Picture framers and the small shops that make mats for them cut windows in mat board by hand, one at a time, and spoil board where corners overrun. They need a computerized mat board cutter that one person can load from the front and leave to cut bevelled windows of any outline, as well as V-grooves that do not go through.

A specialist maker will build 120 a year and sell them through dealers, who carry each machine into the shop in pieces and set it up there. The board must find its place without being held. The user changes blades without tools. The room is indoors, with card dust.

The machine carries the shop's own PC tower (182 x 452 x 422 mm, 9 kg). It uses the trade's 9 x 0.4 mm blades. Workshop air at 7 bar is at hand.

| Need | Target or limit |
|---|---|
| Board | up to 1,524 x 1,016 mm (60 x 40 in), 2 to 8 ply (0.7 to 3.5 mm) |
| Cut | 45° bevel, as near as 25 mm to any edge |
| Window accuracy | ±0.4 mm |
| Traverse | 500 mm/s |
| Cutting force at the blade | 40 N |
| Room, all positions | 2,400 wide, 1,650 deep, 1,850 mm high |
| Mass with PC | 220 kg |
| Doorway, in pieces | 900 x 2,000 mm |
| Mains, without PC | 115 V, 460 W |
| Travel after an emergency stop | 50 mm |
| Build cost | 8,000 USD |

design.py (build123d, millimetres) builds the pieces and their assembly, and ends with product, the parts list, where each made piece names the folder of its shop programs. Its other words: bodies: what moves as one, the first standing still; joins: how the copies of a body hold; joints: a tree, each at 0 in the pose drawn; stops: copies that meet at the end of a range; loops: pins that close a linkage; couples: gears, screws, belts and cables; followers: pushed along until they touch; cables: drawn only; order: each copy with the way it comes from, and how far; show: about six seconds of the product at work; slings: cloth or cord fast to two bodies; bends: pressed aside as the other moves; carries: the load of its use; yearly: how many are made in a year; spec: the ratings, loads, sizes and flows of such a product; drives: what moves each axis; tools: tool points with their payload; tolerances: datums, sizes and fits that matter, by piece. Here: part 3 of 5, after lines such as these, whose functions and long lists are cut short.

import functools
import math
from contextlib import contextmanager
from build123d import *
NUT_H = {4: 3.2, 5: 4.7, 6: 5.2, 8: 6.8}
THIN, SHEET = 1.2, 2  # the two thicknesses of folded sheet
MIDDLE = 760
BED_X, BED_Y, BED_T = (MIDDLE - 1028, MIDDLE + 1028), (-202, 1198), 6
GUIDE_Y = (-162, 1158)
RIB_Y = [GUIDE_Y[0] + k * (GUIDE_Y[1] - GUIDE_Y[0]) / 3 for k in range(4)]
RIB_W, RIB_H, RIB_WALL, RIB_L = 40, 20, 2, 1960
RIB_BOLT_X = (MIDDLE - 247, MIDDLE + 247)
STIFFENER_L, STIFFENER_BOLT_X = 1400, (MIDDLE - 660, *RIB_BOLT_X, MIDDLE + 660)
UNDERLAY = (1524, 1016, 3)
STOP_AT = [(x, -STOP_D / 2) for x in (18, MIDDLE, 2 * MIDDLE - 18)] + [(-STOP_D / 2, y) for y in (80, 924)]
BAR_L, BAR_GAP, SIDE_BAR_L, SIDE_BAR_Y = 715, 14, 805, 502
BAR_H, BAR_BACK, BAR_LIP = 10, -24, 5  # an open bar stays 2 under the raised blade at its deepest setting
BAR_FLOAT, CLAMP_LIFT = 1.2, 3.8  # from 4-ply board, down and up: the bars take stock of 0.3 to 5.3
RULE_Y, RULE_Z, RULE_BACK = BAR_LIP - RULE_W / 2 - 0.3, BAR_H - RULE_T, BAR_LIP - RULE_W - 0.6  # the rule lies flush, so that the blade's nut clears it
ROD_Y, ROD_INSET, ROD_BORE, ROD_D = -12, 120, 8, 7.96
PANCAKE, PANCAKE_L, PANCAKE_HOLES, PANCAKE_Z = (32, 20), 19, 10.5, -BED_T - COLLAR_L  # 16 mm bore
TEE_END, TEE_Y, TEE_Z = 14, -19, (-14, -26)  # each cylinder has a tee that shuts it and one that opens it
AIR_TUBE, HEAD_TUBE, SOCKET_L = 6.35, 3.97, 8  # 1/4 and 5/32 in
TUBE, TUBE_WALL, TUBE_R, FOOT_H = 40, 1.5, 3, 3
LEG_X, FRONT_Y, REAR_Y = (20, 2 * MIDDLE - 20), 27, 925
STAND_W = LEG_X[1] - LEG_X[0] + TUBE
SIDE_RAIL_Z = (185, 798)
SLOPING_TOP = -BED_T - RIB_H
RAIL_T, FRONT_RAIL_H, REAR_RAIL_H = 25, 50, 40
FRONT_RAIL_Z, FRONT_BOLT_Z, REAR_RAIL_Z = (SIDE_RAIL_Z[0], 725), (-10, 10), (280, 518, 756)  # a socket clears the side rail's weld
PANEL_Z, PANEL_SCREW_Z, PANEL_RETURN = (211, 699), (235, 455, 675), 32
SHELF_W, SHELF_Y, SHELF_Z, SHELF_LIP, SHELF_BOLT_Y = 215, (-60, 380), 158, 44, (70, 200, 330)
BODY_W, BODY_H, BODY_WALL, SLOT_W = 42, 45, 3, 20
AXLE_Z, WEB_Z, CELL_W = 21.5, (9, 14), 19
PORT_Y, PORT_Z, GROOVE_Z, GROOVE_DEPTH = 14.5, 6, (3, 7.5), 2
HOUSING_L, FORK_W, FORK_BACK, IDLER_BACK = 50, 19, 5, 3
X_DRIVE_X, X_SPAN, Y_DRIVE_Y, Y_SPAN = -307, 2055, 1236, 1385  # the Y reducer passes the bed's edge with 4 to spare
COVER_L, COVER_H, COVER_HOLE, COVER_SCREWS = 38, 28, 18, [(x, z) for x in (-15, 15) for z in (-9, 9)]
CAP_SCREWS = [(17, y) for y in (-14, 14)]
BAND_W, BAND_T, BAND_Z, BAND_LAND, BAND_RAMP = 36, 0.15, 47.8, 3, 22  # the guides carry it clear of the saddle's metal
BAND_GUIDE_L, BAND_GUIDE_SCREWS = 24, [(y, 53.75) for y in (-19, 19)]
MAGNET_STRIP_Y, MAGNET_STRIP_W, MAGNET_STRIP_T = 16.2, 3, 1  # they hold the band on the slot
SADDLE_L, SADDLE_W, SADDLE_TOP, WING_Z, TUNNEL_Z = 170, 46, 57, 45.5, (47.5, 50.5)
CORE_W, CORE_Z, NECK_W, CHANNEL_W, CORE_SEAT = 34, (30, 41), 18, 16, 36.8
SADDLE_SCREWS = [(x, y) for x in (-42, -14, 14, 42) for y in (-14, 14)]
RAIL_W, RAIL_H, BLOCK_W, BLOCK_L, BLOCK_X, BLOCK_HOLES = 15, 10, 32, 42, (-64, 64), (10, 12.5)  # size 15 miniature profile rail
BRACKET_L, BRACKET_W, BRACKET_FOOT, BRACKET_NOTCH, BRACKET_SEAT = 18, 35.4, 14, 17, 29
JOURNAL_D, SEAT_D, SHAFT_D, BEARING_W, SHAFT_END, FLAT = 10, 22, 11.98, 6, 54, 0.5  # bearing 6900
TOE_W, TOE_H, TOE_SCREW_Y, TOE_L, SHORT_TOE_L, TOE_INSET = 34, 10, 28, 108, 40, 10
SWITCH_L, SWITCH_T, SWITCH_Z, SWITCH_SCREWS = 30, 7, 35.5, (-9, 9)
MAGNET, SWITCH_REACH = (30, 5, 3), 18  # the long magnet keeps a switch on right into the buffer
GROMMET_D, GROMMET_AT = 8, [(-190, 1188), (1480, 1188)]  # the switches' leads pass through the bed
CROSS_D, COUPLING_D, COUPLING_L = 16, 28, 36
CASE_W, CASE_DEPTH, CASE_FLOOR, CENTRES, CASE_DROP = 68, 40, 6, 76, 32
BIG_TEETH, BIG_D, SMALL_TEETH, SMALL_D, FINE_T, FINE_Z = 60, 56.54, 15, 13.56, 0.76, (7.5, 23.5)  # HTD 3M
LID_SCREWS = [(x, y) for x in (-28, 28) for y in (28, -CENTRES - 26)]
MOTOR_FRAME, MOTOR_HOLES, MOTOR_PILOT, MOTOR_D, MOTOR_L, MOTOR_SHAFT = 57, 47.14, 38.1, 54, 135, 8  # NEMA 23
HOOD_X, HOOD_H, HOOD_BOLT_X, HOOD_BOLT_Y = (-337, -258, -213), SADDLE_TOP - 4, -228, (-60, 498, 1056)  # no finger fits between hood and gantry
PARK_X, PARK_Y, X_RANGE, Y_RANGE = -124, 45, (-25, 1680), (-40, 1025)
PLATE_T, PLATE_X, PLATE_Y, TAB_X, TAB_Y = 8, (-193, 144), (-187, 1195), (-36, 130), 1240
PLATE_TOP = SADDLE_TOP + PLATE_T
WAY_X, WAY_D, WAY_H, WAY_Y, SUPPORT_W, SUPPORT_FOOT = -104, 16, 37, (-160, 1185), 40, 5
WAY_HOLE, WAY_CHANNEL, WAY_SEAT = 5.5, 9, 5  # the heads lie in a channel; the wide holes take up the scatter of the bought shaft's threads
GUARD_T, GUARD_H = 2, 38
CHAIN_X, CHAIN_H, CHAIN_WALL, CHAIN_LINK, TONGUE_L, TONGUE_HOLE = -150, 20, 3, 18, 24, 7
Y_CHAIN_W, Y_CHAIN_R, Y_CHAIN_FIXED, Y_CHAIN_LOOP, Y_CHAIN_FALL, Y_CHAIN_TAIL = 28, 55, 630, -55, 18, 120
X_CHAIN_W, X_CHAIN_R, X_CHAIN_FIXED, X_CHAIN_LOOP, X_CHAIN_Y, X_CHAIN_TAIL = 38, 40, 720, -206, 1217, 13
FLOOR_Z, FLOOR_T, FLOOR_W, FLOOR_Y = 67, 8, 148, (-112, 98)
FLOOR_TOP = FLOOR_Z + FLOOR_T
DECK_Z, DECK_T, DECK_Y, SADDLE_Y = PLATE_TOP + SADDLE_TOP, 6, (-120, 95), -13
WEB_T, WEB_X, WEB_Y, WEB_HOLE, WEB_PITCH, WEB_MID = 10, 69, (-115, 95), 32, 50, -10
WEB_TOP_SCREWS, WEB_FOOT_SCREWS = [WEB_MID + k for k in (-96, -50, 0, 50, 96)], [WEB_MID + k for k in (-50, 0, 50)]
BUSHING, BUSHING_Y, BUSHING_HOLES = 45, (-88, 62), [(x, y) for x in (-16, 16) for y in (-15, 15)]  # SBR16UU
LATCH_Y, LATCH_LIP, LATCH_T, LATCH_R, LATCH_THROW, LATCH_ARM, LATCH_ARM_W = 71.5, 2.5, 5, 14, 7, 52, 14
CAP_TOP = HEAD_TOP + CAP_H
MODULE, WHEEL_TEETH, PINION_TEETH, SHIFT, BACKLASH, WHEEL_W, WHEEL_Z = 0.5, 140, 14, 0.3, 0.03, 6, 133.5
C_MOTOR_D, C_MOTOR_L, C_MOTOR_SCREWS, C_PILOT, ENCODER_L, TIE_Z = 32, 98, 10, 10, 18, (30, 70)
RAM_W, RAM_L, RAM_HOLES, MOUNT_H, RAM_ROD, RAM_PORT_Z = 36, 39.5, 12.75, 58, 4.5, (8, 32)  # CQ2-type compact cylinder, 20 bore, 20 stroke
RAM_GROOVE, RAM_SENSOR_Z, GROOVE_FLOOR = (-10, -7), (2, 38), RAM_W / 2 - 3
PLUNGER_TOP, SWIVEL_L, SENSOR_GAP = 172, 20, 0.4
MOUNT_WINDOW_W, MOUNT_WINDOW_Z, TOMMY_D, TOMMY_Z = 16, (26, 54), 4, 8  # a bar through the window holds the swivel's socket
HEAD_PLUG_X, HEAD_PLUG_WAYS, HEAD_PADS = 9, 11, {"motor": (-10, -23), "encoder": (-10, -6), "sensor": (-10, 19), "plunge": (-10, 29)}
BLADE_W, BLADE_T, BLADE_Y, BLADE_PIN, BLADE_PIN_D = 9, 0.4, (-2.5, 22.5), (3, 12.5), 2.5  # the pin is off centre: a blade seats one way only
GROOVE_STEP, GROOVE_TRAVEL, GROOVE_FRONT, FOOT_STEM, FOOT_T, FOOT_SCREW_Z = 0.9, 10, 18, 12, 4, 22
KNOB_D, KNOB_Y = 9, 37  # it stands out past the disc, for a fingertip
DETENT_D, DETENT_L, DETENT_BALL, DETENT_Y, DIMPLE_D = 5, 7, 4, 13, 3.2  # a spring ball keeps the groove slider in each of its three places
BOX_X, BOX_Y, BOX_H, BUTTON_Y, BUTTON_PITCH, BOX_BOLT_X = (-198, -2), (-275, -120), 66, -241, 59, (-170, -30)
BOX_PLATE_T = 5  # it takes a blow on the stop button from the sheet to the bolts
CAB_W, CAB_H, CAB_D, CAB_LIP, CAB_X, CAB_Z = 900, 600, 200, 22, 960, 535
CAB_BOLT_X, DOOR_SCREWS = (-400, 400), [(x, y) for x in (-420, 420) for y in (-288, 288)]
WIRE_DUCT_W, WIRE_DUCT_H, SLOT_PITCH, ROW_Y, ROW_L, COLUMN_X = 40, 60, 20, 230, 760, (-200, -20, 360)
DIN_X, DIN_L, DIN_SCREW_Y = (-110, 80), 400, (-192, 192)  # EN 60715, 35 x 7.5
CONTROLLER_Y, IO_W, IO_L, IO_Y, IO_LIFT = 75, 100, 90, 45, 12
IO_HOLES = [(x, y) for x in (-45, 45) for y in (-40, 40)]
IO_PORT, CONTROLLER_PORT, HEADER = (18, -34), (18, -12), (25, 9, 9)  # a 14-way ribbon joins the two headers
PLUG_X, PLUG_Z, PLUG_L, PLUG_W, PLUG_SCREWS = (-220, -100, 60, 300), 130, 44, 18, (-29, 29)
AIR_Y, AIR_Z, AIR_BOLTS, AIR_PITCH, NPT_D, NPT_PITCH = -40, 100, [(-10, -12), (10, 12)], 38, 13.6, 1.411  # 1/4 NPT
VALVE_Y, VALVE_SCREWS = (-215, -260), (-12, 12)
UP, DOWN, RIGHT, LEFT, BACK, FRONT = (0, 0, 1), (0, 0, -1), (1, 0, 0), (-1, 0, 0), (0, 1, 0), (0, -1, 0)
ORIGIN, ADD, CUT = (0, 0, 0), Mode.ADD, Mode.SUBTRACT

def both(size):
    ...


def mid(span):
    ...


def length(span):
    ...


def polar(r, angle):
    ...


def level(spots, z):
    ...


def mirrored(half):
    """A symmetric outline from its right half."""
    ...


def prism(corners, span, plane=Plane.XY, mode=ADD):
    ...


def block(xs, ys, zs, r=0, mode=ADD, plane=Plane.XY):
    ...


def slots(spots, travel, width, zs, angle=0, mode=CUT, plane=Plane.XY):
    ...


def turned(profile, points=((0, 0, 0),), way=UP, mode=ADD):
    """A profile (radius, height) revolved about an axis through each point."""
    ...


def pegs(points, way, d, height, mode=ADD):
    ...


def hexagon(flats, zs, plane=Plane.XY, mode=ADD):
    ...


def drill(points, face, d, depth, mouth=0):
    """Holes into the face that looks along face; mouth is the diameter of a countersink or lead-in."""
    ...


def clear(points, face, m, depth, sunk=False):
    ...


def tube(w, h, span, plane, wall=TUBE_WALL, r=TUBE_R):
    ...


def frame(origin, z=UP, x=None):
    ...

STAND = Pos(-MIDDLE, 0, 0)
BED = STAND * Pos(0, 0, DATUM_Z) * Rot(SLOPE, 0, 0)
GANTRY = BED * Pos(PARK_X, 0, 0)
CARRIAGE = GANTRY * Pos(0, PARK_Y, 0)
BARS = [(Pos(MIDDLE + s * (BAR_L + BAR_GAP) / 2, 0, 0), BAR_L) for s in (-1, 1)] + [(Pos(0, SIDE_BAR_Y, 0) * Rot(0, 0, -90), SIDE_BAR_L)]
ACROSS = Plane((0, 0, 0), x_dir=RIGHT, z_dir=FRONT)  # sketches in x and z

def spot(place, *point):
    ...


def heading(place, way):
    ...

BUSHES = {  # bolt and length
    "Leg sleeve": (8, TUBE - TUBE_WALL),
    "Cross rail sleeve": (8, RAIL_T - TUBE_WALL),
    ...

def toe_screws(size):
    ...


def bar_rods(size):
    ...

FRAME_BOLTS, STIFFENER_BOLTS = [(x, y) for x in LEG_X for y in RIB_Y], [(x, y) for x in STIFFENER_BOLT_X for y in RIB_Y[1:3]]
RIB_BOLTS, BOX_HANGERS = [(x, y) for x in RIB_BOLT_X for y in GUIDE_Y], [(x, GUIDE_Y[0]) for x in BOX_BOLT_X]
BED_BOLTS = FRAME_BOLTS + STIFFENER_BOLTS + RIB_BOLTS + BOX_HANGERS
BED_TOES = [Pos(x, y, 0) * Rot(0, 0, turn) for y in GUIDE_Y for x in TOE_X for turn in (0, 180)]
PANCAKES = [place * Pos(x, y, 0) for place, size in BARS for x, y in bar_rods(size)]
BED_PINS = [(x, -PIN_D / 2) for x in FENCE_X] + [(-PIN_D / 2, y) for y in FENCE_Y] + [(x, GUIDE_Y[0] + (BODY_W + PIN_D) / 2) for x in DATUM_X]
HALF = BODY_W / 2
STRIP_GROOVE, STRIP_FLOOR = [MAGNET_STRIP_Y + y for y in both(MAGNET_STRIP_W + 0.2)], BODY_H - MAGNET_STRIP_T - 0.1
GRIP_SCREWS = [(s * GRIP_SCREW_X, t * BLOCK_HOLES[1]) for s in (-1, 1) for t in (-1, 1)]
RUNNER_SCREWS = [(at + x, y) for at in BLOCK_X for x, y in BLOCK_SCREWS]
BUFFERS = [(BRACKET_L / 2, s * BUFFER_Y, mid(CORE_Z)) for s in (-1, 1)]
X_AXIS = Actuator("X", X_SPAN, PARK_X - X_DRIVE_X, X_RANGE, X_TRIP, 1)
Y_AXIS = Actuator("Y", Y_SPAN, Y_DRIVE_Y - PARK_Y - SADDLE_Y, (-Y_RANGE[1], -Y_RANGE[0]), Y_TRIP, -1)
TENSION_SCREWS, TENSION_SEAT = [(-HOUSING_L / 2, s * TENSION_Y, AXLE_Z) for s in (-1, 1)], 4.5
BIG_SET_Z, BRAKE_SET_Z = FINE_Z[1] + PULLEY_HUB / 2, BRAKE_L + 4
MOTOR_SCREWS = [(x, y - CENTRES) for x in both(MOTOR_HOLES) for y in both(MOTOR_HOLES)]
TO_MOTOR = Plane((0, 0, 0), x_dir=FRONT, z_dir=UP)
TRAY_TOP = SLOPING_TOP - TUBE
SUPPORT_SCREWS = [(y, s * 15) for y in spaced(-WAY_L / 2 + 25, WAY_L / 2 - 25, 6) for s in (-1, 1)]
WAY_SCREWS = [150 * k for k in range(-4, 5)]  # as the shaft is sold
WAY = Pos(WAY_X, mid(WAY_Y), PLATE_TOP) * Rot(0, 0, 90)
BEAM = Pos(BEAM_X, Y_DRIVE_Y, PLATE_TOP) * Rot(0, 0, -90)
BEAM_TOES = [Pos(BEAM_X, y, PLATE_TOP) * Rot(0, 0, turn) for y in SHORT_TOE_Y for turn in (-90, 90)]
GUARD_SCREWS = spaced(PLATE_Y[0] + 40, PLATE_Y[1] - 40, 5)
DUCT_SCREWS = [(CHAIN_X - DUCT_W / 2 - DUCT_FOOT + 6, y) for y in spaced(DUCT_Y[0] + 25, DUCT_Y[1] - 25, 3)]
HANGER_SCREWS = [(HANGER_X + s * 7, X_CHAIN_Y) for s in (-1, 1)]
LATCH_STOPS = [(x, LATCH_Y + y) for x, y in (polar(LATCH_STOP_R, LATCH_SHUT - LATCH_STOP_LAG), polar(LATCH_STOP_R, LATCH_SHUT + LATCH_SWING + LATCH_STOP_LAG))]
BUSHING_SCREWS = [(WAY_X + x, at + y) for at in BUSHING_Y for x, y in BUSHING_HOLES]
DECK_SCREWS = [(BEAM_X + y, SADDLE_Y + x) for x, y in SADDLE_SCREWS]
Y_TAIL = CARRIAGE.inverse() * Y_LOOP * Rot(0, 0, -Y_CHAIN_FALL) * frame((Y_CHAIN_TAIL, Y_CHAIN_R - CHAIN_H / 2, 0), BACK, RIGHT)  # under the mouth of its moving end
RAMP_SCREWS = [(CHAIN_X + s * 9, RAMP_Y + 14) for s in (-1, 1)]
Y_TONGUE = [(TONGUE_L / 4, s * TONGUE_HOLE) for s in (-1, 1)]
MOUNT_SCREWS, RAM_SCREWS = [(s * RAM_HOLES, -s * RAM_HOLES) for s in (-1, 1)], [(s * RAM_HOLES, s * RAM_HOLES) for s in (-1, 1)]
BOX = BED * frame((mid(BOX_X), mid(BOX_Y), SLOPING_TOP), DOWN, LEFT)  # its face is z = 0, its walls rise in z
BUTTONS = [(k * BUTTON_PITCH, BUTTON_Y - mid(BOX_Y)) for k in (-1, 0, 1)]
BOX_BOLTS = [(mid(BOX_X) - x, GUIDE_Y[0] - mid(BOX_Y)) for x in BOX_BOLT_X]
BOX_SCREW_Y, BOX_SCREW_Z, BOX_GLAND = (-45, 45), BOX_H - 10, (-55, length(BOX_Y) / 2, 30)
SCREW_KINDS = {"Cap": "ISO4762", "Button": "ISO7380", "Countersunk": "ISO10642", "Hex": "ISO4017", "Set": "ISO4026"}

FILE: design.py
def make_brake_hub():
    with BuildPart() as hub:
        turned([(JOURNAL_D / 2, 3), (9.6, 3), (9.6, BRAKE_SET_Z + 4), (JOURNAL_D / 2, BRAKE_SET_Z + 4)])
        drill([(0, 9.6, BRAKE_SET_Z)], BACK, 4, 9.6)
    return hub.part


def make_coupling():
    half, r = COUPLING_L / 2, COUPLING_D / 2
    with BuildPart() as coupling:
        turned([(JOURNAL_D / 2, -half), (r, -half), (r, half), (CROSS_D / 2, half), (CROSS_D / 2, 1), (JOURNAL_D / 2, 1)])
        block((0, r), both(1), both(COUPLING_L), mode=CUT)
    return coupling.part


def make_limit_switch():
    with BuildPart() as switch:
        block(both(SWITCH_L), both(10), (0, SWITCH_T), 1.5)
        clear([(x, 0, SWITCH_T) for x in SWITCH_SCREWS], UP, 3, SWITCH_T)
    return switch.part


def make_open_bushing():
    top = DECK_Z - PLATE_TOP - WAY_H
    with BuildPart() as bushing:
        block(both(BUSHING), both(BUSHING), (top - 33, top))
        drill([(0, -BUSHING / 2, 0)], FRONT, WAY_D + 0.04, BUSHING)
        prism(mirrored([(5.2, -5), (12, top - 33)]), both(BUSHING), ACROSS, CUT)
        drill(level(BUSHING_HOLES, top), UP, 5, 12)
    return bushing.part


def chain_line(fixed, r, fall, tail, lift=0):
    """Fixed end, start, middle and end of the bend, and moving end of a line that lies lift outside a chain's middle."""
    last = Vector(*polar(r + lift, 90 - fall))
    return [Vector(fixed, -r - lift), Vector(0, -r - lift), Vector(-r - lift, 0), last, last + Vector(*polar(tail, -fall))]


def energy_chain(width, fixed, r, fall, tail, tongue, m):
    def strip(depth):
        with BuildSketch() as side:
            with BuildLine():
                lines = [chain_line(fixed, r, fall, tail, lift) for lift in both(depth)]
                for a, b, c, d, e in lines:
                    Line(a, b)
                    ThreePointArc(b, c, d)
                    Line(d, e)
                Line(lines[0][0], lines[1][0])
                Line(lines[0][-1], lines[1][-1])
            make_face()
        return side.sketch

    count = lambda run: max(round(run / CHAIN_LINK), 1)
    links = [(Pos(fixed * (k + 0.5) / count(fixed), -r), fixed / count(fixed)) for k in range(count(fixed))]
    arc = math.radians(180 + fall) * r
    links += [(Rot(0, 0, -(180 + fall) * (k + 0.5) / count(arc)) * Pos(0, -r), arc / count(arc) - 1.5) for k in range(count(arc))]
    links += [(Rot(0, 0, -fall) * Pos(tail * (k + 0.5) / count(tail), r), tail / count(tail)) for k in range(count(tail))]
    ends = [(frame((fixed, -r - CHAIN_H / 2, 0), BACK, RIGHT), TONGUE_L, 4), (Rot(0, 0, -fall) * frame((tail, r - CHAIN_H / 2, 0), BACK, RIGHT), tongue, m)]
    with BuildPart() as chain:
        extrude(strip(CHAIN_H - 3), width / 2 - 1.5, both=True)
        add([place * Box(size - 2.5, CHAIN_H, width, mode=Mode.PRIVATE) for place, size in links])
        extrude(strip(CHAIN_H - 2 * CHAIN_WALL), width / 2 - CHAIN_WALL, both=True, mode=CUT)
        for place, size, screw in ends:
            block((-3, size), both(width), (0, CHAIN_WALL), plane=Plane(place))
            clear([spot(place, size / 2, s * TONGUE_HOLE, CHAIN_WALL) for s in (-1, 1)], heading(place, UP), screw, CHAIN_WALL, sunk=True)
    return chain.part


X_CHAIN = (X_CHAIN_FIXED - X_CHAIN_LOOP, X_CHAIN_R, 0, X_CHAIN_TAIL)
Y_CHAIN = (Y_CHAIN_FIXED - Y_CHAIN_LOOP, Y_CHAIN_R, Y_CHAIN_FALL, Y_CHAIN_TAIL)


# ================================================================ bought: head
C_SHAFT_D, C_SHAFT_END = 2.97, WHEEL_Z - 1 - CAP_TOP
RAM_Z = CAP_TOP + MOUNT_H


def make_blade_motor_stator():
    r = C_MOTOR_D / 2
    with BuildPart() as motor:
        turned([(0, -2), (C_PILOT / 2 - 0.01, -2), (C_PILOT / 2 - 0.01, 0), (r, 0), (r, 22), (r - 0.6, 22), (r - 0.6, 23), (r, 23), (r, C_MOTOR_L), (0, C_MOTOR_L)])
        drill([(0, 0, -2)], DOWN, C_SHAFT_D + 0.06, 12)
        drill([(0, 0, 10)], DOWN, 22, 70)
        drill([(s * C_MOTOR_SCREWS, 0, 0) for s in (-1, 1)], DOWN, 3, 6)
    return motor.part


def make_blade_motor_rotor():
    with BuildPart() as rotor:
        pegs([(0, 0, C_SHAFT_END)], UP, C_SHAFT_D, 12 - C_SHAFT_END)
        pegs([(0, 0, 10.1)], UP, 21.4, 69.8)
    return rotor.part


def make_blade_encoder():
    with BuildPart() as encoder:
        pegs([(0, 0, 0)], UP, C_MOTOR_D, ENCODER_L)
        block((-24, 0), (0, C_MOTOR_D / 2), (0, ENCODER_L), 2)
    return encoder.part


def make_cable_tie():
    r = C_MOTOR_D / 2
    with BuildPart() as tie:
        turned([(r, 0), (r + 1.2, 0), (r + 1.2, 4.8), (r, 4.8)])
        block((r + 0.5, r + 6), both(5), (-1, 5.8))
    return tie.part


SENSOR_SCREW = (mid(RAM_GROOVE), GROOVE_FLOOR + 4, RAM_SENSOR_Z[0] + 4)


def tee_section(zs, top, mode=ADD, plane=Plane.XY):
    block(RAM_GROOVE, (GROOVE_FLOOR, top), zs, 0, mode, plane)
    block((RAM_GROOVE[0] - 0.5, RAM_GROOVE[1] + 0.5), (GROOVE_FLOOR, GROOVE_FLOOR + 2), zs, 0, mode, plane)


def make_plunge_cylinder():
    with BuildPart() as cylinder:
        block(both(RAM_W), both(RAM_W), (0, RAM_L), 4)
        for turn in (0, 90, 180):
            tee_section((0, RAM_L), RAM_W / 2, CUT, Plane(Rot(0, 0, turn)))  # sensor grooves
        drill([(0, 0, 0)], DOWN, 10.06, 8)
        drill([(0, 0, 8)], DOWN, 20, 26.2)
        clear(level(RAM_SCREWS, RAM_L), UP, 5, RAM_L)
        drill([(RAM_W / 2, 0, z) for z in RAM_PORT_Z], RIGHT, 5, 5)
        drill([(RAM_W / 2, 0, z + 1.4) for z in RAM_PORT_Z], RIGHT, 2, RAM_W / 2 - 7)
    return cylinder.part


def make_plunge_piston():
    with BuildPart() as piston:
        turned([(0, -RAM_ROD), (5, -RAM_ROD), (5, 28.1), (9.97, 28.1), (9.97, 34.1), (0, 34.1)])
        for s in (-1, 1):
            block(sorted((4 * s, 5 * s)), both(10), (-RAM_ROD, -0.5), mode=CUT)  # flats for an 8 mm spanner
        drill([(0, 0, -RAM_ROD)], DOWN, 5, 8)
    return piston.part


def make_plunge_sensor():
    with BuildPart() as sensor:
        tee_section(RAM_SENSOR_Z, RAM_W / 2 + 2)
        drill([Vector(SENSOR_SCREW) + Vector(BACK)], BACK, 2, 5)  # its set screw bears on the groove's floor
    return sensor.part


def make_swivel_socket():
    with BuildPart() as socket:
        turned([(0, 12), (3, 12), (3, 0), (8, 0), (8, SWIVEL_L), (3.03, SWIVEL_L), (3.03, SWIVEL_L - 2), (6.1, SWIVEL_L - 2), (6.1, SWIVEL_L - 6), (0, SWIVEL_L - 6)])
        for s in (-1, 1):
            drill([(8 * s, 0, TOMMY_Z)], (s, 0, 0), TOMMY_D, 4)
    return socket.part


SWIVEL_TOP = RAM_Z - RAM_ROD - PLUNGER_TOP


def make_swivel_stud():
    with BuildPart() as stud:
        turned([(0, SWIVEL_L - 5.98), (6, SWIVEL_L - 5.98), (6, SWIVEL_L - 2.02), (3, SWIVEL_L - 2.02), (3, SWIVEL_TOP), (2.5, SWIVEL_TOP), (2.5, SWIVEL_TOP + 6), (0, SWIVEL_TOP + 6)])
        hexagon(10, (SWIVEL_TOP - 5, SWIVEL_TOP))
    return stud.part


def make_push_fitting(stub, depth, body, needle=0):
    """A push-in elbow that screws in along -z; its tube leaves along +y. A flow control has a needle on top."""
    with BuildPart() as fitting:
        pegs([(0, 0, -depth)], UP, stub, depth)
        hexagon(body, (0, 3))
        pegs([(0, 0, 3)], UP, body, body + 2)
        pegs([(0, 0, 4 + body / 2)], BACK, body - 1, 1.6 * body)
        drill([(0, 0, -depth)], DOWN, 0.4 * stub, depth + 4 + body / 2)
        drill([(0, 1.6 * body, 4 + body / 2)], BACK, 0.4 * stub, 1.6 * body + 0.2 * stub)
        if needle:
            pegs([(0, 0, body + 5)], UP, 5, needle)
    return fitting.part


def make_home_sensor():
    with BuildPart() as sensor:
        pegs([(0, 0, WHEEL_Z + WHEEL_W + SENSOR_GAP - CAP_TOP)], UP, 5, 26.4)
        hexagon(7, (0, 2.5))
    return sensor.part


def make_terminal_plug():
    size = 3.5 * HEAD_PLUG_WAYS
    with BuildPart() as plug:
        block((-4, 4), both(size + 2), (0, 9))
        block((-5, 5), both(size), (9, 21))
        drill([(5, 3.5 * (k + 0.5) - size / 2, 16) for k in range(HEAD_PLUG_WAYS)], RIGHT, 2.6, 2)
    return plug.part


def make_blade():
    tip, heel = BLADE_Y
    with BuildPart() as blade:
        prism([(0, tip), (BLADE_W, tip + BLADE_W), (BLADE_W, heel, 1.6), (0, heel, 1.6)], (0, BLADE_T))
        across = Plane((0, tip, 0), x_dir=(-1, 1, 0), z_dir=(1, 1, 0))
        prism([(0, 0), (1.5, BLADE_T), (0, BLADE_T)], (-2, 2 * BLADE_W), across, CUT)  # ground edge
        drill([(*BLADE_PIN, BLADE_T)], UP, BLADE_PIN_D + 0.1, BLADE_T)
    return blade.part


BALL_SCREW_L = 8
DETENT_Z = (DIMPLE_D - DETENT_BALL * math.sqrt(2)) / 2  # the ball's centre, as it lies in a dimple


def make_ball_screw():
    stem = KNOB_Y - GROOVE_FRONT
    with BuildPart() as screw:
        pegs([ORIGIN], DOWN, 3, BALL_SCREW_L)
        pegs([ORIGIN], UP, 5, stem)
        with Locations((0, 0, stem)):
            Sphere(KNOB_D / 2)
    return screw.part


def make_detent_case():
    with BuildPart() as case:
        pegs([ORIGIN], DOWN, DETENT_D, DETENT_L)
        drill([ORIGIN], UP, DETENT_BALL + 0.06, DETENT_BALL + 0.1)  # its spring and rolled rim are left out
    return case.part


def make_detent_ball():
    with BuildPart() as ball:
        with Locations((0, 0, DETENT_Z)):
            Sphere(DETENT_BALL / 2)
    return ball.part


# ================================================================ bought: clamps and air unit
def make_clamp_cylinder():
    """Double-acting, so that a bar that lies askew on a small blank opens too. One push-in tee stands on its side, one on an elbow in its back."""
    shut_z, open_z = TEE_Z
    with BuildPart() as cylinder:
        block(both(PANCAKE[0]), both(PANCAKE[1]), (-PANCAKE_L, 0), 3)
        pegs([(0, -9, shut_z)], FRONT, 8, -TEE_Y - 9)
        pegs([(0, 0, -PANCAKE_L)], DOWN, 10, -open_z - PANCAKE_L + 5)
        pegs([(0, 0, open_z)], FRONT, 8, -TEE_Y)
        pegs([(-TEE_END, TEE_Y, z) for z in TEE_Z], RIGHT, 11, 2 * TEE_END)
        drill([(0, 0, 0)], UP, ROD_BORE + 0.06, 6)
        drill([(0, 0, -6)], UP, 16, 4 + CLAMP_LIFT + BAR_FLOAT)
        for s in (-1, 1):
            drill([(s * TEE_END, TEE_Y, z) for z in TEE_Z], (s, 0, 0), AIR_TUBE, SOCKET_L)
        clear([(s * PANCAKE_HOLES, 0, 0) for s in (-1, 1)], UP, 3, PANCAKE_L)
    return cylinder.part


def make_clamp_piston():
    top = BAR_FLOAT - PANCAKE_Z
    with BuildPart() as piston:
        turned([(0, top), (ROD_D / 2, top), (ROD_D / 2, -6 - CLAMP_LIFT), (7.97, -6 - CLAMP_LIFT), (7.97, -10 - CLAMP_LIFT), (0, -10 - CLAMP_LIFT)])
        drill([(0, 0, top)], UP, 4, 10)
    return piston.part


PORT_H, PORT_L, GAUGE_D, GAUGE_THREAD, BOWL_THREAD = 24, 9, 42, 10.2, 30
CROSS_PORTS = [((-18, 0, PORT_H), LEFT), ((18, 0, PORT_H), RIGHT), ((0, 22, PORT_H), BACK), ((0, -22, PORT_H), FRONT)]


def flutes(plane, d, span, count, width):
    """Round grooves along a grip of diameter d, which stands on plane."""
    pegs([plane.from_local_coords((*polar(d / 2, 360 * (k + 0.5) / count), span[0])) for k in range(count)], plane.z_dir, width, length(span), CUT)


def make_cross_block():
    with BuildPart() as cross:
        block(both(36), both(44), (0, 40), 2)
        block(both(30), both(38), (35, 40), 2, CUT)  # the face is cored out round its middle, with a rib to each side
        block(both(23), both(31), (35, 40), 2)
        block(both(30), both(4), (35, 38))
        block(both(4), both(38), (35, 38))
        pegs(level(AIR_BOLTS, 35), UP, 8, 5)
        drill([(-x, y, 40) for x, y in AIR_BOLTS], UP, 4, 0.4)
        for at, face in CROSS_PORTS:
            drill([at], face, NPT_D, PORT_L + 2)
            drill([at], face, 7, 22)
        clear(level(AIR_BOLTS, 40), UP, 4, 40)
    return cross.part


def make_regulator(side):
    """Screwed into the cross block; side is -1 for the filter-regulator, which takes a bowl."""
    with BuildPart() as regulator:
        block(both(40), both(38), (PORT_H - 19, PORT_H + 19), 3)
        pegs([(-side * 20, 0, PORT_H)], (-side, 0, 0), NPT_D, PORT_L)
        turned([(0, 19), (13, 19), (13, 36), (12, 38), (12, 58), (10, 60), (0, 60)], [(0, 0, PORT_H)], BACK)  # knob
        flutes(Plane((0, 0, PORT_H), z_dir=BACK), 24, (40, 60), 8, 2.4)
        for y in range(24, 36, 3):  # the collar's panel thread
            turned([(12.2, y), (13.2, y - 1), (13.2, y + 1)], [(0, 0, PORT_H)], BACK, CUT)
        drill([(side * 20, 0, PORT_H)], (side, 0, 0), NPT_D, PORT_L + 2)
        drill([(side * 20, 0, PORT_H)], (side, 0, 0), 7, 40 + PORT_L)
        drill([(0, 0, PORT_H + 19)], UP, GAUGE_THREAD, 9)
        if side < 0:
            drill([(0, -19, PORT_H)], FRONT, BOWL_THREAD, 8)
        else:
            pegs([(0, -19, PORT_H)], FRONT, 32, 3)
            hexagon(17, (22, 27), Plane((0, 0, PORT_H), x_dir=RIGHT, z_dir=FRONT))  # the valve's plug
    return regulator.part


def make_filter_bowl():
    r = BOWL_THREAD / 2
    with BuildPart() as bowl:
        turned([(r - 2, 7), (r, 7), (r, 0), (r + 2, 0), (r + 1, -52), (8, -62), (3.5, -62), (3.5, -78), (0, -78), (0, -59), (7, -59), (r - 2, -50)])
        flutes(Plane.XY, 7, (-78, -70), 12, 0.8)  # drain
    return bowl.part


def make_gauge():
    r = GAUGE_D / 2
    with BuildPart() as gauge:
        turned([(0, -7), (GAUGE_THREAD / 2, -7), (GAUGE_THREAD / 2, 0), (7, 0), (7, 4), (r, 4), (r, 24), (r - 2, 24), (r - 2, 20), (2, 20), (2, 23), (0, 23)])
        prism([(-2, 2), (-12, -12), (2, -2), (6, 4), (4, 6)], (22, 22.6))  # needle
    return gauge.part


def make_gauge_dial():
    r = GAUGE_D / 2 - 2
    with BuildPart() as dial:
        turned([(2, 0), (r, 0), (r, 0.6), (2, 0.6)])
        for k in range(33):
            block((r - (3 if k % 4 else 5), r - 1), both(0.4), (0.3, 0.6), mode=CUT, plane=Plane(Rot(0, 0, 225 - 270 * k / 32)))
    return dial.part


def make_pressure_switch():
    with BuildPart() as switch:
        turned([(0, -PORT_L), (NPT_D / 2, -PORT_L), (NPT_D / 2, 0), (7.5, 0), (7.5, 12), (11, 12), (11, 44), (0, 44)])
        hexagon(14, (0, 5))
        hexagon(23, (12, 20))
    return switch.part


def make_air_inlet():
    """Elbow, sleeve valve and quick coupling."""
    with BuildPart() as inlet:
        pegs([(0, 0, -PORT_L)], UP, NPT_D, PORT_L)
        block(both(16), both(16), (0, 20), 2)
        turned([(0, 8), (6, 8), (6, 22), (9.5, 22), (9.5, 42), (8.5, 42), (8.5, 58), (6, 58), (6, 68), (10, 68), (10, 86), (8.5, 86), (8.5, 110), (0, 110)], [(0, 0, 11)], FRONT)
        down = Plane((0, 0, 11), x_dir=RIGHT, z_dir=FRONT)
        hexagon(17, (44, 58), down)
        hexagon(13, (61, 67), down)
        flutes(down, 19, (29, 36), 24, 1)  # both sleeves are knurled
        flutes(down, 20, (72, 82), 24, 1)
        drill([(0, 0, -PORT_L)], DOWN, 6, PORT_L + 11)
        drill([(0, -110, 11)], FRONT, 6, 113)
    return inlet.part


VALVE_PORTS = (-5.5, 5.5)


def make_solenoid_valve(outlet):
    with BuildPart() as valve:
        block((-22, 22), both(22), (0, 24), 1.5)
        block((-56, -22), both(20), (2, 26), 3)  # coil
        pegs([(0, y, 24) for y in VALVE_PORTS], UP, outlet + 3.65, 9)
        drill([(0, y, 33) for y in VALVE_PORTS], UP, outlet, SOCKET_L)
        pegs([(22, 0, 12)], RIGHT, 11, 10)
        drill([(32, 0, 12)], RIGHT, AIR_TUBE, SOCKET_L)
        pegs([(0, -11, 12)], FRONT, 9, 10)  # muffler
        clear([(x, 0, 24) for x in VALVE_SCREWS], UP, 4, 24)
    return valve.part


# ================================================================ bought: controls
BARREL = (22, 1.5)  # thread of the 22 mm controls


def make_stop_button():
    with BuildPart() as button:
        turned([(0, -14), (11, -14), (11, 9), (15, 9), (15, 12), (13, 12), (13, 19), (20, 19), (20, 29, 4), (0, 31)])
    return button.part


def make_stop_disc():
    with BuildPart() as disc:
        turned([(11.15, 0), (30, 0), (30, 1.5), (22, 1.5), (21, 9), (11.15, 9)])
    return disc.part


def make_selector():
    with BuildPart() as selector:
        turned([(0, -14), (11, -14), (11, 9), (13, 9), (13, 12), (0, 12)])
        slots([(0, 0)], 22, 7, (12, 22), 50, ADD)
    return selector.part


def make_contact_block():
    with BuildPart() as contacts:
        block(both(30), both(40), (-45, -THIN), 2)
        drill([(0, 0, -THIN)], UP, BARREL[0], 16)
    return contacts.part


def make_panel_unit(height):
    """A plug or switch that stands through the cabinet's wall, on a flange behind it."""
    with BuildPart() as unit:
        block(both(PLUG_L), both(PLUG_W), (-18, height), 1)
        block((PLUG_SCREWS[0] - 6, PLUG_SCREWS[1] + 6), both(PLUG_W), (-THIN - 6, -THIN), 1)
        drill([(x, 0, -THIN) for x in PLUG_SCREWS], UP, 3, 6)
    return unit.part


def make_din_rail():
    with BuildPart() as rail:
        prism(mirrored([(13.5, 0), (13.5, 6.5), (17.5, 6.5), (17.5, 7.5), (12.5, 7.5), (12.5, 1)]), both(DIN_L), ACROSS)
        clear([(0, y, 1) for y in DIN_SCREW_Y], UP, 4, 1)
        slots([(0, y) for y in range(-150, 151, 25)], 9, 6, (0, 1), 90)
    return rail.part


def din_foot(deep):
    """Two barbed arms snap over the rail's lips."""
    block(both(37.4), both(deep), (3, 9))
    prism(mirrored([(17.7, 3), (16.9, 6.2), (16.9, 6.5), (17.5, 6.5), (17.5, 7.5)]), both(deep), ACROSS, CUT)
    for s in (-1, 1):
        block(sorted((s * 16, s * 17.5)), both(deep), (7.5, 9), mode=CUT)


def make_din_unit(wide, deep, high, poles):
    with BuildPart() as unit:
        din_foot(deep)
        block(both(wide), both(deep), (9, 0.7 * high))
        block(both(wide / 2), both(deep), (0.7 * high, high))
        drill([(s * 0.38 * wide, (k + 0.5) * deep / poles - deep / 2, 0.7 * high) for s in (-1, 1) for k in range(poles)], UP, 4, 4)  # terminal screws
    return unit.part


CONTROLLER_TOP = 24

def make_controller():
    with BuildPart() as controller:
        din_foot(190)
        block(both(IO_W + 10), both(190), (9, CONTROLLER_TOP), 2)
        for xs, ys, high in (((-22, 2), (-72, -48), 3), ((22, 38), (-58, -36), 3), ((38, 55), (-34, -16), 14), ((44, 54), (-84, -54), 12), ((-44, -10), (-28, -20), 4)):
            block(xs, ys, (CONTROLLER_TOP, CONTROLLER_TOP + high))
        with Locations((*CONTROLLER_PORT, CONTROLLER_TOP + HEADER[2] / 2)):
            Box(*HEADER)
        drill([(x, IO_Y + y, CONTROLLER_TOP) for x, y in IO_HOLES], UP, 3, 8)
    return controller.part


def make_plate_unit(wide, deep, high, screws):
    """A drive or supply in a metal case, with a lug at each screw."""
    with BuildPart() as unit:
        block(both(wide), both(deep), (0, high), 1.5)
        for x, y in screws:
            block((x - 7, x + 7), (y - 7, y + 7), (0, 2))
        clear(level(screws, 2), UP, 4, 2)
        slots([(x, 0) for x in range(-42, 43, 12)], 0.5 * deep, 4, (high - 2, high), 90)
    return unit.part


def make_wire_duct(size):
    half = WIRE_DUCT_W / 2
    with BuildPart() as duct:
        tube(WIRE_DUCT_W, WIRE_DUCT_H, both(size), Plane((0, 0, WIRE_DUCT_H / 2), x_dir=BACK, z_dir=RIGHT), 1.5, 0)
        with Locations((0, 0, 32)):
            with GridLocations(SLOT_PITCH, 0, 2 * int((size - 12) / 2 / SLOT_PITCH) + 1, 1):
                Box(9, 2 * half, 44, mode=CUT)
    return duct.part


def make_mains_plug():
    with BuildPart() as plug:
        prism([(-16, 0), (16, 0), (16, 22), (7, 42), (-7, 42), (-16, 22)], (0, 24))
        for x in (-6.35, 6.35):  # NEMA 5-15
            block((x - 0.75, x + 0.75), (-16, 0), (13, 19.3))
        pegs([(0, 0, 5)], FRONT, 4.8, 19)
    return plug.part


# ================================================================ places, bodies and order of assembly
places, bodies, joins, stops, couples, benches = {}, {"frame": []}, [], [], [], [[]]
hardware = {}


def lay(piece, body, *where):
    """Gives copies their places and their body; returns their names."""
    first = len(places.setdefault(piece, []))
    places[piece] += where
    names = [f"{piece}-{first + k + 1}" for k in range(len(where))]
    bodies.setdefault(body, []).extend(names)
    return names


def step(names, place, way=UP, travel=80, **more):
    benches[-1].append({"put": names, "from": heading(place, way), "travel": travel, **more})


def put(piece, body, *where, way=UP, travel=80, then=None, in_place=None):
    """Lays copies and brings each in from way, in its own frame; then is a second move further out."""
    names, ways = lay(piece, body, *where), {}
    for name, place in zip(names, where):
        ways.setdefault(heading(place, way), []).append(name)
    for w, some in ways.items():
        route = {"in_place": in_place} if in_place else {"path": [[v * travel for v in w], then]} if then else {"from": w, "travel": travel}
        benches[-1].append({"put": some, **route})
    return names


def join(kind, these, those):
    joins.extend([a, b, kind] for a, b in zip(these * len(those) if len(these) == 1 else these, those * len(these) if len(those) == 1 else those))


@contextmanager
def bench(name, place, way=UP, travel=200):
    """What is put inside is built aside, and then comes in as one."""
    benches.append([])
    yield
    steps = benches.pop()
    benches[-1].append({"group": name, "steps": steps})
    step(["@" + name], place, way, travel)


def screws(kind, m, size, body, place, points, face=UP, lock=True, travel=0):
    """Screws go in with thread lock, but for those that the user undoes."""
    name = f"{kind} screw M{m}x{size}" + ", thread lock" * lock
    hardware[name] = {"bought": f"{SCREW_KINDS[kind]} M{m}x{size}", "finish": "zinc steel" if kind == "Hex" or m < 3 else "blackened steel"}
    return put(name, body, *[place * frame(p, face) for p in points], travel=travel or size + 6)


def tapping_screws(d, size, place, points, face):
    name = f"Tapping screw {d}x{size}"
    hardware[name] = {"bought": f"TAPPING {d}x{size}", "finish": "zinc steel"}
    return put(name, "frame", *[place * frame(p, face) for p in points], travel=size + 6)


def nuts(m, body, place, points, face, then=None, travel=18):
    hardware[f"Nut M{m}"] = {"bought": f"ISO4032 M{m}", "finish": "zinc steel"}
    return put(f"Nut M{m}", body, *[place * frame(p, face) for p in points], travel=travel, then=then)


def bearing(number, inner, outer, place, way=UP):
    """Sealed on both sides against the card's dust."""
    rings = lay(f"Bearing {number}-2RS inner ring", inner, place) + lay(f"Bearing {number}-2RS outer ring", outer, place)
    step(rings, place, way)
    return rings[:1], rings[1:]


def sleeves(piece, place, points, face):
    put(piece, "frame", *[place * frame(p, face) for p in points], travel=BUSHES[piece][1] + 5)


def earth_stud(place, t=THIN, then=None):
    """The stud has a nut of its own, and takes one lug; the sheet is bare under the washer."""
    put("Earth stud", "frame", place * frame((0, 0, -t), DOWN))
    put("Toothed lock washer", "frame", place, travel=30, then=then)
    nuts(5, "frame", place, [(0, 0, 0.6)], UP, then, 30)
    put("Earth lug", "frame", place * Pos(0, 0, 0.6 + NUT_H[5]), travel=30, then=then)
    put("Toothed lock washer", "frame", place * Pos(0, 0, 1.4 + NUT_H[5]), travel=30, then=then)
    nuts(5, "frame", place, [(0, 0, 2 + NUT_H[5])], UP, then, 30)


def gland(place, then=None):
    put("Cable gland", "frame", place, travel=20)
    put("Gland nut", "frame", place * frame((0, 0, -THIN), DOWN), travel=30, then=then)


# ---------------------------------------------------------------- stand: two welded side frames, bolted together by cross rails
LEG_FACE, LEG_BACK, FRONT_BOLTS = FRONT_Y - TUBE / 2, REAR_Y + TUBE / 2, [z + dz for z in FRONT_RAIL_Z for dz in FRONT_BOLT_Z]
for side, x in zip(("left", "right"), LEG_X):
    with bench(side + " frame", STAND):
        along_y = lambda z: STAND * Pos(x, 0, z) * Rot(0, 0, 90)
        front = put("Front leg", "frame", STAND * Pos(x, FRONT_Y, 0))
        join("weld", front, put("Weld nut M8", "frame", *[STAND * frame((x, LEG_FACE + TUBE, z), BACK, RIGHT) for z in FRONT_BOLTS]))
        rails = put("Shelf rail" if side == "left" else "Side rail", "frame", along_y(SIDE_RAIL_Z[0]), way=RIGHT) + put("Side rail", "frame", along_y(SIDE_RAIL_Z[1]), way=RIGHT)
        rear = put("Rear leg", "frame", STAND * Pos(x, REAR_Y, 0), way=BACK)
        rails += put("Sloping rail", "frame", BED * Pos(x, 0, SLOPING_TOP - TUBE / 2) * Rot(0, 0, 90))
        join("weld", front, rails)  # MIG, all round
        join("weld", rear, rails)
        join("press", put("Tube foot", "frame", *[STAND * Pos(x, y, 0) for y in (FRONT_Y, REAR_Y)], way=DOWN), front + rear)
sleeves("Leg sleeve", STAND, [(x, LEG_FACE, z) for x in LEG_X for z in FRONT_BOLTS], FRONT)
sleeves("Leg sleeve", STAND, [(x, LEG_BACK, z) for x in LEG_X for z in REAR_RAIL_Z], BACK)
sleeves("Side rail sleeve", STAND, [(0, y, SIDE_RAIL_Z[0]) for y in SHELF_BOLT_Y], LEFT)
sleeves("Side rail sleeve", BED, [(x, y, SLOPING_TOP) for x in LEG_X for y in RIB_Y], UP)
for z in FRONT_RAIL_Z:
    with bench(f"front rail at {z}", STAND, FRONT, 80):
        put("Front rail", "frame", STAND * Pos(MIDDLE, LEG_FACE - RAIL_T / 2, z))
        sleeves("Cross rail sleeve", STAND, [(x, LEG_FACE, z + dz) for x in LEG_X for dz in FRONT_BOLT_Z], BACK)
screws("Hex", 8, 75, "frame", STAND, [(x, LEG_FACE - RAIL_T, z) for x in LEG_X for z in FRONT_BOLTS], FRONT)
for z in REAR_RAIL_Z:
    with bench(f"rear rail at {z}", STAND, BACK, 80):
        put("Rear rail", "frame", STAND * Pos(MIDDLE, LEG_BACK + RAIL_T / 2, z))
        sleeves("Cross rail sleeve", STAND, [(x, LEG_BACK, z) for x in LEG_X], FRONT)
        sleeves("Cabinet sleeve", STAND, [(CAB_X + x, LEG_BACK + RAIL_T, z) for x in CAB_BOLT_X], BACK)
screws("Hex", 8, 75, "frame", STAND, [(x, LEG_BACK - TUBE, z) for x in LEG_X for z in REAR_RAIL_Z], FRONT)
nuts(8, "frame", STAND, [(x, LEG_BACK + RAIL_T, z) for x in LEG_X for z in REAR_RAIL_Z], BACK)
put("Front panel", "frame", STAND * frame((MIDDLE, LEG_FACE - THIN, mid(PANEL_Z)), BACK, LEFT), way=DOWN)
for x, face in ((-THIN, LEFT), (STAND_W + THIN, RIGHT)):
    tapping_screws(4.8, 13, STAND, [(x, FRONT_Y, z) for z in PANEL_SCREW_Z], face)
shelf = put("PC shelf", "frame", STAND * Pos(0, 0, SHELF_Z), way=LEFT)
screws("Hex", 6, 50, "frame", STAND, [(-SHEET, y, SIDE_RAIL_Z[0]) for y in SHELF_BOLT_Y], LEFT)
nuts(6, "frame", STAND, [(TUBE, y, SIDE_RAIL_Z[0]) for y in SHELF_BOLT_Y], RIGHT)

# ---------------------------------------------------------------- bed, with the clamp cylinders behind it
put("Bed rib", "frame", *[BED * Pos(MIDDLE, y, -BED_T - RIB_H / 2) for y in RIB_Y])
sleeves("Rib sleeve", BED, level(BED_BOLTS, -BED_T), UP)
CLAMPS = ("left clamp", "right clamp", "side clamp")
with bench("bed", BED):
    bed = put("Bed", "frame", BED)
    join("press", put("Fence pin", "frame", *[BED * Pos(x, y, -BED_T) for x, y in BED_PINS], travel=20), bed)
    put("Rod guide", "frame", *[BED * place * Pos(0, 0, -BED_T) for place in PANCAKES], way=DOWN)
    for k, place in enumerate(PANCAKES):
        under = BED * place * Pos(0, 0, PANCAKE_Z)
        step(lay("Clamp cylinder", "frame", under) + lay("Clamp piston", CLAMPS[k // 2], under), under, DOWN)
    join("press", put("Blanking plug", "frame", *[BED * PANCAKES[3] * frame((TEE_END, TEE_Y, PANCAKE_Z + z), RIGHT) for z in TEE_Z], travel=20), ["Clamp cylinder-4"])  # the last tees' collets grip them
    screws("Cap", 3, 40, "frame", BED, [spot(p, s * PANCAKE_HOLES, 0, PANCAKE_Z - PANCAKE_L) for p in PANCAKES for s in (-1, 1)], DOWN)
    put("Board stop", "frame", *[BED * Pos(x, y, 0) for x, y in STOP_AT], travel=20)  # finger tight, with thread lock
    join("press", put("Grommet", "frame", *[BED * Pos(x, y, 0) for x, y in GROMMET_AT], travel=20), bed)  # its lips hold it
for size, bolts in ((75, FRAME_BOLTS + STIFFENER_BOLTS), (35, RIB_BOLTS), (40, BOX_HANGERS)):
    screws("Countersunk", 6, size, "frame", BED, level(bolts, 0))
for y, outward in zip(GUIDE_Y, (-200, 200)):
    nuts(6, "frame", BED, [(x, y, SLOPING_TOP) for x in RIB_BOLT_X], DOWN, (0, outward, 0))
for y in RIB_Y[1:3]:
    with bench(f"stiffener at {y:.0f}", BED, DOWN, 55):
        put("Bed stiffener", "frame", BED * Pos(MIDDLE, y, SLOPING_TOP - TUBE / 2))
        sleeves("Side rail sleeve", BED, [(x, y, SLOPING_TOP) for x in STIFFENER_BOLT_X], UP)
join("glue", put("Cable hanger", "frame", BED * Pos(LEG_X[0], 935, TRAY_TOP), way=LEFT), ["Sloping rail-1"])  # self-adhesive
put("Chain tray", "frame", BED, way=DOWN, travel=30)
for x, outward in zip(LEG_X, (-400, 400)):
    nuts(6, "frame", BED, [(x, y, TRAY_TOP - SHEET * (y == GUIDE_Y[1])) for y in RIB_Y], DOWN, (outward, 0, 0))
nuts(6, "frame", BED, level(STIFFENER_BOLTS, TRAY_TOP), DOWN)
put("Stop box", "frame", BOX, travel=60)
put("Stop box plate", "frame", BOX * Pos(0, BOX_BOLTS[0][1], THIN))
nuts(6, "frame", BOX, level(BOX_BOLTS, THIN + BOX_PLATE_T), UP)


# ---------------------------------------------------------------- the three actuators
def cheeks(end):
    return [end * frame((0, s * HALF, AXLE_Z), (0, s, 0), (-s, 0, 0)) for s in (1, -1)]


def cover(body, face):
    put("Bearing cover", body, face)
    screws("Button", 3, 8, body, face, level(COVER_SCREWS, SHEET))


def actuator(axis, place, fixed, sliding, driver, idler, motor=None, brake=False):
    """Builds one actuator on the bench; returns the copies that its joints name."""
    found = {"body": put(axis.name + " guide body", fixed, place)}
    join("glue", put(axis.name + " magnet strip", fixed, *[place * Pos(0, s * MAGNET_STRIP_Y, STRIP_FLOOR) for s in (-1, 1)]), found["body"])
    slide = place * Pos(axis.saddle, 0, 0)
    with bench(idler + " rail", place, LEFT, axis.span):
        found["blocks"] = lay("Rail block", sliding, *[slide * Pos(x, 0, 0) for x in BLOCK_X])
        step(lay(axis.name + " profile rail", fixed, place) + found["blocks"], place)
        put("Belt clamp", sliding, slide * Pos(0, 0, CORE_Z[0]))
        saddle = slide * Rot(0, 0, 90 - 90 * axis.side)
        found["saddle"] = put("Saddle", sliding, saddle)
        join("glue", put("Magnet", sliding, saddle * frame((0, CORE_W / 2 - MAGNET[2], SWITCH_Z), BACK, RIGHT)), found["saddle"])
        screws("Cap", 3, 10, sliding, slide, level(RUNNER_SCREWS, CORE_SEAT))
        screws("Cap", 3, 12, sliding, slide, level(GRIP_SCREWS, CORE_SEAT))  # left slack until the belt is in
    screws("Cap", 3, 10, fixed, place, [(x, 0, WEB_Z[1] + RAIL_H - 4.5) for x in axis.rail_screws], travel=55)  # the rail is wedged against its shoulder through the slot
    found["buffers"] = []
    for x, turn in zip(axis.brackets, (0, 180)):
        bracket = place * Pos(x, 0, 0) * Rot(0, 0, turn)
        with bench(f"{idler} buffers at {x:.0f}", bracket, LEFT, 160):
            put("Buffer bracket", fixed, bracket)
            for seat in (bracket * frame(p, RIGHT) for p in BUFFERS):
                found["buffers"] += lay("Rubber buffer", fixed, seat)
                step(found["buffers"][-1:] + lay("Buffer core", fixed, seat), seat, travel=20)
    screws("Button", 5, 20, fixed, place, [(x, 0, BRACKET_SEAT) for x in axis.brackets])
    far = place * Pos(axis.span, 0, 0) * Rot(0, 0, 180)
    axle, sides = place * frame((0, 0, AXLE_Z), BACK, UP), cheeks(place)
    with bench(idler + " drive end", place, LEFT):
        housing = put("Drive housing", fixed, place)
        found["pulleys"] = put("Belt pulley", driver, axle, way=RIGHT)
        found["shaft"] = put("Drive shaft" if motor else "Stub shaft", driver, axle, travel=120)
        screws("Set", 4, 6, driver, axle, [(SHAFT_D / 2 - FLAT + 6, 0, 0)], RIGHT)
        for k, face in enumerate(sides):
            inner, outer = bearing(6900, driver, fixed, face * Pos(0, 0, -BEARING_W))
            join("press", outer, housing)
            join("glue", inner, found["shaft"])  # retaining compound that lets go under a puller
            if motor and k == 0:
                put("Reducer case", fixed, face)
                screws("Countersunk", 3, 12, fixed, face, level(COVER_SCREWS, CASE_FLOOR))
            elif brake:
                step(lay("Brake coil", fixed, face) + lay("Brake hub", driver, face), face)
                screws("Cap", 3, 10, fixed, face, level(COVER_SCREWS, 4))
                screws("Set", 4, 5, driver, face, [(0, JOURNAL_D / 2 - FLAT + 5, BRAKE_SET_Z)], BACK)
            else:
                cover(fixed, face)
    with bench(idler + " end", far, LEFT):
        put("Idler housing", fixed, far)
        hub = far * frame((0, 0, AXLE_Z), BACK, UP)
        found["pulleys"] += lay("Idler wheel", idler, hub)
        step(found["pulleys"][1:] + lay("Idler hub", fixed, hub), far, RIGHT)
        put("Idler axle", fixed, hub)
        screws("Cap", 4, 25, fixed, far, [(x + TENSION_SEAT, y, z) for x, y, z in TENSION_SCREWS], LEFT)
        for face in cheeks(far):
            cover(fixed, face)
    for end in (place, far):
        screws("Cap", 4, 50, fixed, end, [(9.5 - HOUSING_L / 2, s * PORT_Y, PORT_Z) for s in (-1, 1)], LEFT)
    if motor:
        case, flange = sides[0], sides[0] * Pos(0, -CENTRES, 0)
        big = put("Reducer pulley", driver, axle * Pos(0, 0, HALF))
        screws("Set", 4, 6, driver, case, [(0, JOURNAL_D / 2 - FLAT + 6, BIG_SET_Z)], BACK)
        with bench(motor, flange, DOWN, 45):
            found["motor"] = lay("Servo stator", fixed, flange) + lay("Servo rotor", motor, flange)
            step(found["motor"], flange)
            small = put("Motor pulley", motor, flange)
            screws("Set", 4, 5, motor, flange, [(MOTOR_SHAFT / 2 - FLAT + 5, 0, BIG_SET_Z)], RIGHT)
        belt = put("Reducer belt", fixed, case * TO_MOTOR.offset(mid(FINE_Z)).location, in_place="wound")  # it is endless, and is slipped over the pulleys while the motor is loose
        screws("Cap", 4, 12, fixed, case, level(MOTOR_SCREWS, -5), DOWN)
        couples.append({"follows": motor, "drive": driver, "ratio": BIG_TEETH / SMALL_TEETH, "between": small + big, "belt": belt[0]})
        put("Reducer lid", fixed, case * Pos(0, 0, CASE_DEPTH))
        screws("Button", 3, 8, fixed, case, level(LID_SCREWS, CASE_DEPTH + SHEET))
    found["belt"] = put(axis.name + " belt", fixed, place * frame((0, 0, AXLE_Z), FRONT, RIGHT), in_place="threaded")  # the open belt is fed round both pulleys, and its ends are pushed in over the slack clamp, which is then drawn up
    found["guides"] = []
    for end in (slide * Rot(0, 0, turn) * Pos(SADDLE_L / 2, 0, 0) for turn in (0, 180)):
        found["guides"] += put("Band guide", sliding, end)
        screws("Cap", 3, 30, sliding, end, [(BAND_GUIDE_L, y, z) for y, z in BAND_GUIDE_SCREWS], RIGHT)
    couples.append({"follows": idler, "drive": driver, "between": found["pulleys"][::-1], "belt": found["belt"][0]})
    found["band"] = put(axis.name + " sealing band", fixed, place, in_place="threaded")
    for end in (place, far):
        put("End cap", fixed, end * Pos(0, 0, BODY_H + BAND_T))
        screws("Button", 3, 8, fixed, end, level(CAP_SCREWS, BODY_H + BAND_T + SHEET))
    return found


def limit_switches(axis, place, body):
    for x in axis.switches:
        wall = place * frame((x, axis.side * HALF, SWITCH_Z), (0, axis.side, 0), RIGHT)
        put("Limit switch", body, wall, travel=30)
        screws("Button", 3, 10, body, wall, [(dx, 0, SWITCH_T) for dx in SWITCH_SCREWS])


def toe_clamps(piece, size, body, origin, where):
    put(piece, body, *[origin * p for p in where], way=BACK, travel=12)
    screws("Countersunk", 4, 16, body, origin, [spot(p, x, y, TOE_H) for p in where for x, y in toe_screws(size)])


LOWER, UPPER = (BED * Pos(X_DRIVE_X, y, 0) for y in GUIDE_Y)
with bench("upper guide", BED, travel=150):
    upper = actuator(X_AXIS, UPPER, "frame", "gantry", "cross shaft", "upper idler", "x motor")
toe_clamps("Toe clamp", TOE_L, "frame", BED, BED_TOES[8:])  # these are drawn tight last, one by one, as the gantry is run along and sets the guides parallel
limit_switches(X_AXIS, UPPER, "frame")
couplings = put("Shaft coupling", "cross shaft", UPPER * frame((0, -SHAFT_END - 3, AXLE_Z), FRONT))
cross_shaft = put("Cross shaft", "cross shaft", BED * frame((X_DRIVE_X, mid(GUIDE_Y), AXLE_Z), FRONT))
couplings += put("Shaft coupling", "cross shaft", LOWER * frame((0, SHAFT_END + 3, AXLE_Z), BACK), way=DOWN)
with bench("lower guide", BED, FRONT):
    lower = actuator(X_AXIS, LOWER, "frame", "gantry", "cross shaft", "lower idler")
toe_clamps("Toe clamp", TOE_L, "frame", BED, BED_TOES[:8])
join("clamp", couplings, upper["shaft"] + lower["shaft"])  # drawn tight after the gantry is on, so that neither belt racks it; the controller stores what it is out of square
join("clamp", couplings, cross_shaft)
put("Shaft hood", "frame", BED * Pos(0, mid(GUIDE_Y), 0))
screws("Hex", 6, 8, "frame", BED, [(HOOD_BOLT_X, y, THIN) for y in HOOD_BOLT_Y])

# ---------------------------------------------------------------- stop box: head up/down selector, stop, clamp selector
for k, (x, y) in enumerate(BUTTONS):
    face = BOX * frame((x, y, 0), DOWN, LEFT)
    put("Stop disc" if k == 1 else "Selector bezel", "frame", face)
    put("Emergency stop button" if k == 1 else "Selector switch", "frame", face)
    put("Contact block", "frame", face, way=DOWN)
gland(BOX * frame(BOX_GLAND, BACK))
put("Stop box lid", "frame", BOX * frame((0, 0, BOX_H), DOWN, RIGHT), way=DOWN, travel=40)
for s in (-1, 1):
    tapping_screws(3.5, 9.5, BOX, [(s * length(BOX_X) / 2, y, BOX_SCREW_Z) for y in BOX_SCREW_Y], (s, 0, 0))

# ---------------------------------------------------------------- underlay and clamp bars
underlay = put("Underlay", "frame", BED)
join("rests", underlay, bed)
join("rests", put("Mat board", "frame", BED * Pos(0, 0, UNDERLAY[2])), underlay)
for name, (place, size) in zip(CLAMPS, BARS):
    bar = put("Clamp bar" if size == BAR_L else "Side clamp bar", name, BED * place)
    screws("Countersunk", 4, 16, name, BED * place, level(bar_rods(size), BAR_H))
    join("glue", put("Rule" if size == BAR_L else "Side rule", name, BED * place * Pos(0, RULE_Y, RULE_Z)), bar)

# ---------------------------------------------------------------- gantry
with bench("gantry plate", BED, travel=160):
    put("Gantry plate", "gantry", GANTRY * Pos(0, 0, SADDLE_TOP))
    put("Chain guard", "gantry", GANTRY * frame((PLATE_X[0] - GUARD_T, 0, SADDLE_TOP), RIGHT, BACK), way=DOWN)
    screws("Button", 4, 10, "gantry", GANTRY, [(PLATE_X[0] - GUARD_T, y, SADDLE_TOP + PLATE_T / 2) for y in GUARD_SCREWS], LEFT)
    put("Chain hanger", "gantry", GANTRY, way=DOWN)
    screws("Button", 4, 10, "gantry", GANTRY, level(HANGER_SCREWS, SADDLE_TOP - SHEET), DOWN)
screws("Countersunk", 4, 14, "gantry", GANTRY, [(x, at + y, PLATE_TOP) for at in GUIDE_Y for x, y in SADDLE_SCREWS])
with bench("guide shaft", BED):
    put("Shaft support", "gantry", GANTRY * WAY)
    put("Guide shaft", "gantry", GANTRY * WAY * Pos(0, 0, WAY_H))
    screws("Button", 4, 30, "gantry", GANTRY * WAY, [(x, 0, WAY_SEAT) for x in WAY_SCREWS], DOWN)
screws("Button", 4, 12, "gantry", GANTRY * WAY, level(SUPPORT_SCREWS, SUPPORT_FOOT))
with bench("y beam", BED, BACK, 220):
    beam = actuator(Y_AXIS, GANTRY * BEAM, "gantry", "carriage", "y shaft", "y idler", "y motor", brake=True)
toe_clamps("Short toe clamp", SHORT_TOE_L, "gantry", GANTRY, BEAM_TOES)
limit_switches(Y_AXIS, GANTRY * BEAM, "gantry")
put("Cable duct", "gantry", GANTRY * Pos(0, 0, PLATE_TOP))
screws("Button", 4, 10, "gantry", GANTRY, level(DUCT_SCREWS, PLATE_TOP + SHEET))
for axis, found, joint, limits in ((X_AXIS, upper, "x", X_RANGE), (Y_AXIS, beam, "y", Y_RANGE[::-1])):
    stops += [{"joint": joint, "at": at, "between": [*found["saddle"], buffer]} for at, buffer in zip(limits, found["buffers"][::2])]

# ---------------------------------------------------------------- carriage
for y in BUSHING_Y[::-1]:
    put("Open ball bushing", "carriage", CARRIAGE * Pos(WAY_X, y, PLATE_TOP + WAY_H), way=FRONT, travel=330)
LATCH = CARRIAGE * Pos(0, LATCH_Y, FLOOR_TOP)
with bench("carriage", BED):
    floor = put("Carriage floor", "carriage", CARRIAGE * Pos(0, 0, FLOOR_Z))
    put("Carriage web", "carriage", *[CARRIAGE * frame((s * WEB_X, 0, FLOOR_TOP), RIGHT, BACK) for s in (-1, 1)], way=BACK)
    screws("Countersunk", 4, 16, "carriage", CARRIAGE, [(s * WEB_X, y, FLOOR_Z) for s in (-1, 1) for y in WEB_FOOT_SCREWS], DOWN)
    put("Left deck", "carriage", CARRIAGE * Pos(0, 0, DECK_Z))
    put("Right deck", "carriage", CARRIAGE * Pos(0, 0, DECK_Z))
    screws("Button", 5, 16, "carriage", CARRIAGE, [(s * WEB_X, y, DECK_Z + DECK_T) for s in (-1, 1) for y in WEB_TOP_SCREWS])
    put("Latch stud", "carriage", LATCH)  # driven home with two jam nuts, with thread lock
    latch_stops = screws("Cap", 5, 8, "carriage", CARRIAGE, level(LATCH_STOPS, FLOOR_TOP))
screws("Button", 5, 16, "carriage", CARRIAGE, level(BUSHING_SCREWS, DECK_Z + DECK_T))
screws("Button", 4, 12, "carriage", CARRIAGE, level(DECK_SCREWS, DECK_Z + DECK_T))
with bench("chain ramp", BED, travel=80):
    ramp = put("Chain ramp", "carriage", CARRIAGE * Pos(0, 0, DECK_Z + DECK_T))
    join("press", put("Clinch nut M3", "carriage", *[CARRIAGE * Y_TAIL * frame((x, y, -SHEET), DOWN) for x, y in Y_TONGUE], travel=20), ramp)
screws("Button", 4, 8, "carriage", CARRIAGE, level(RAMP_SCREWS, DECK_Z + DECK_T + SHEET))
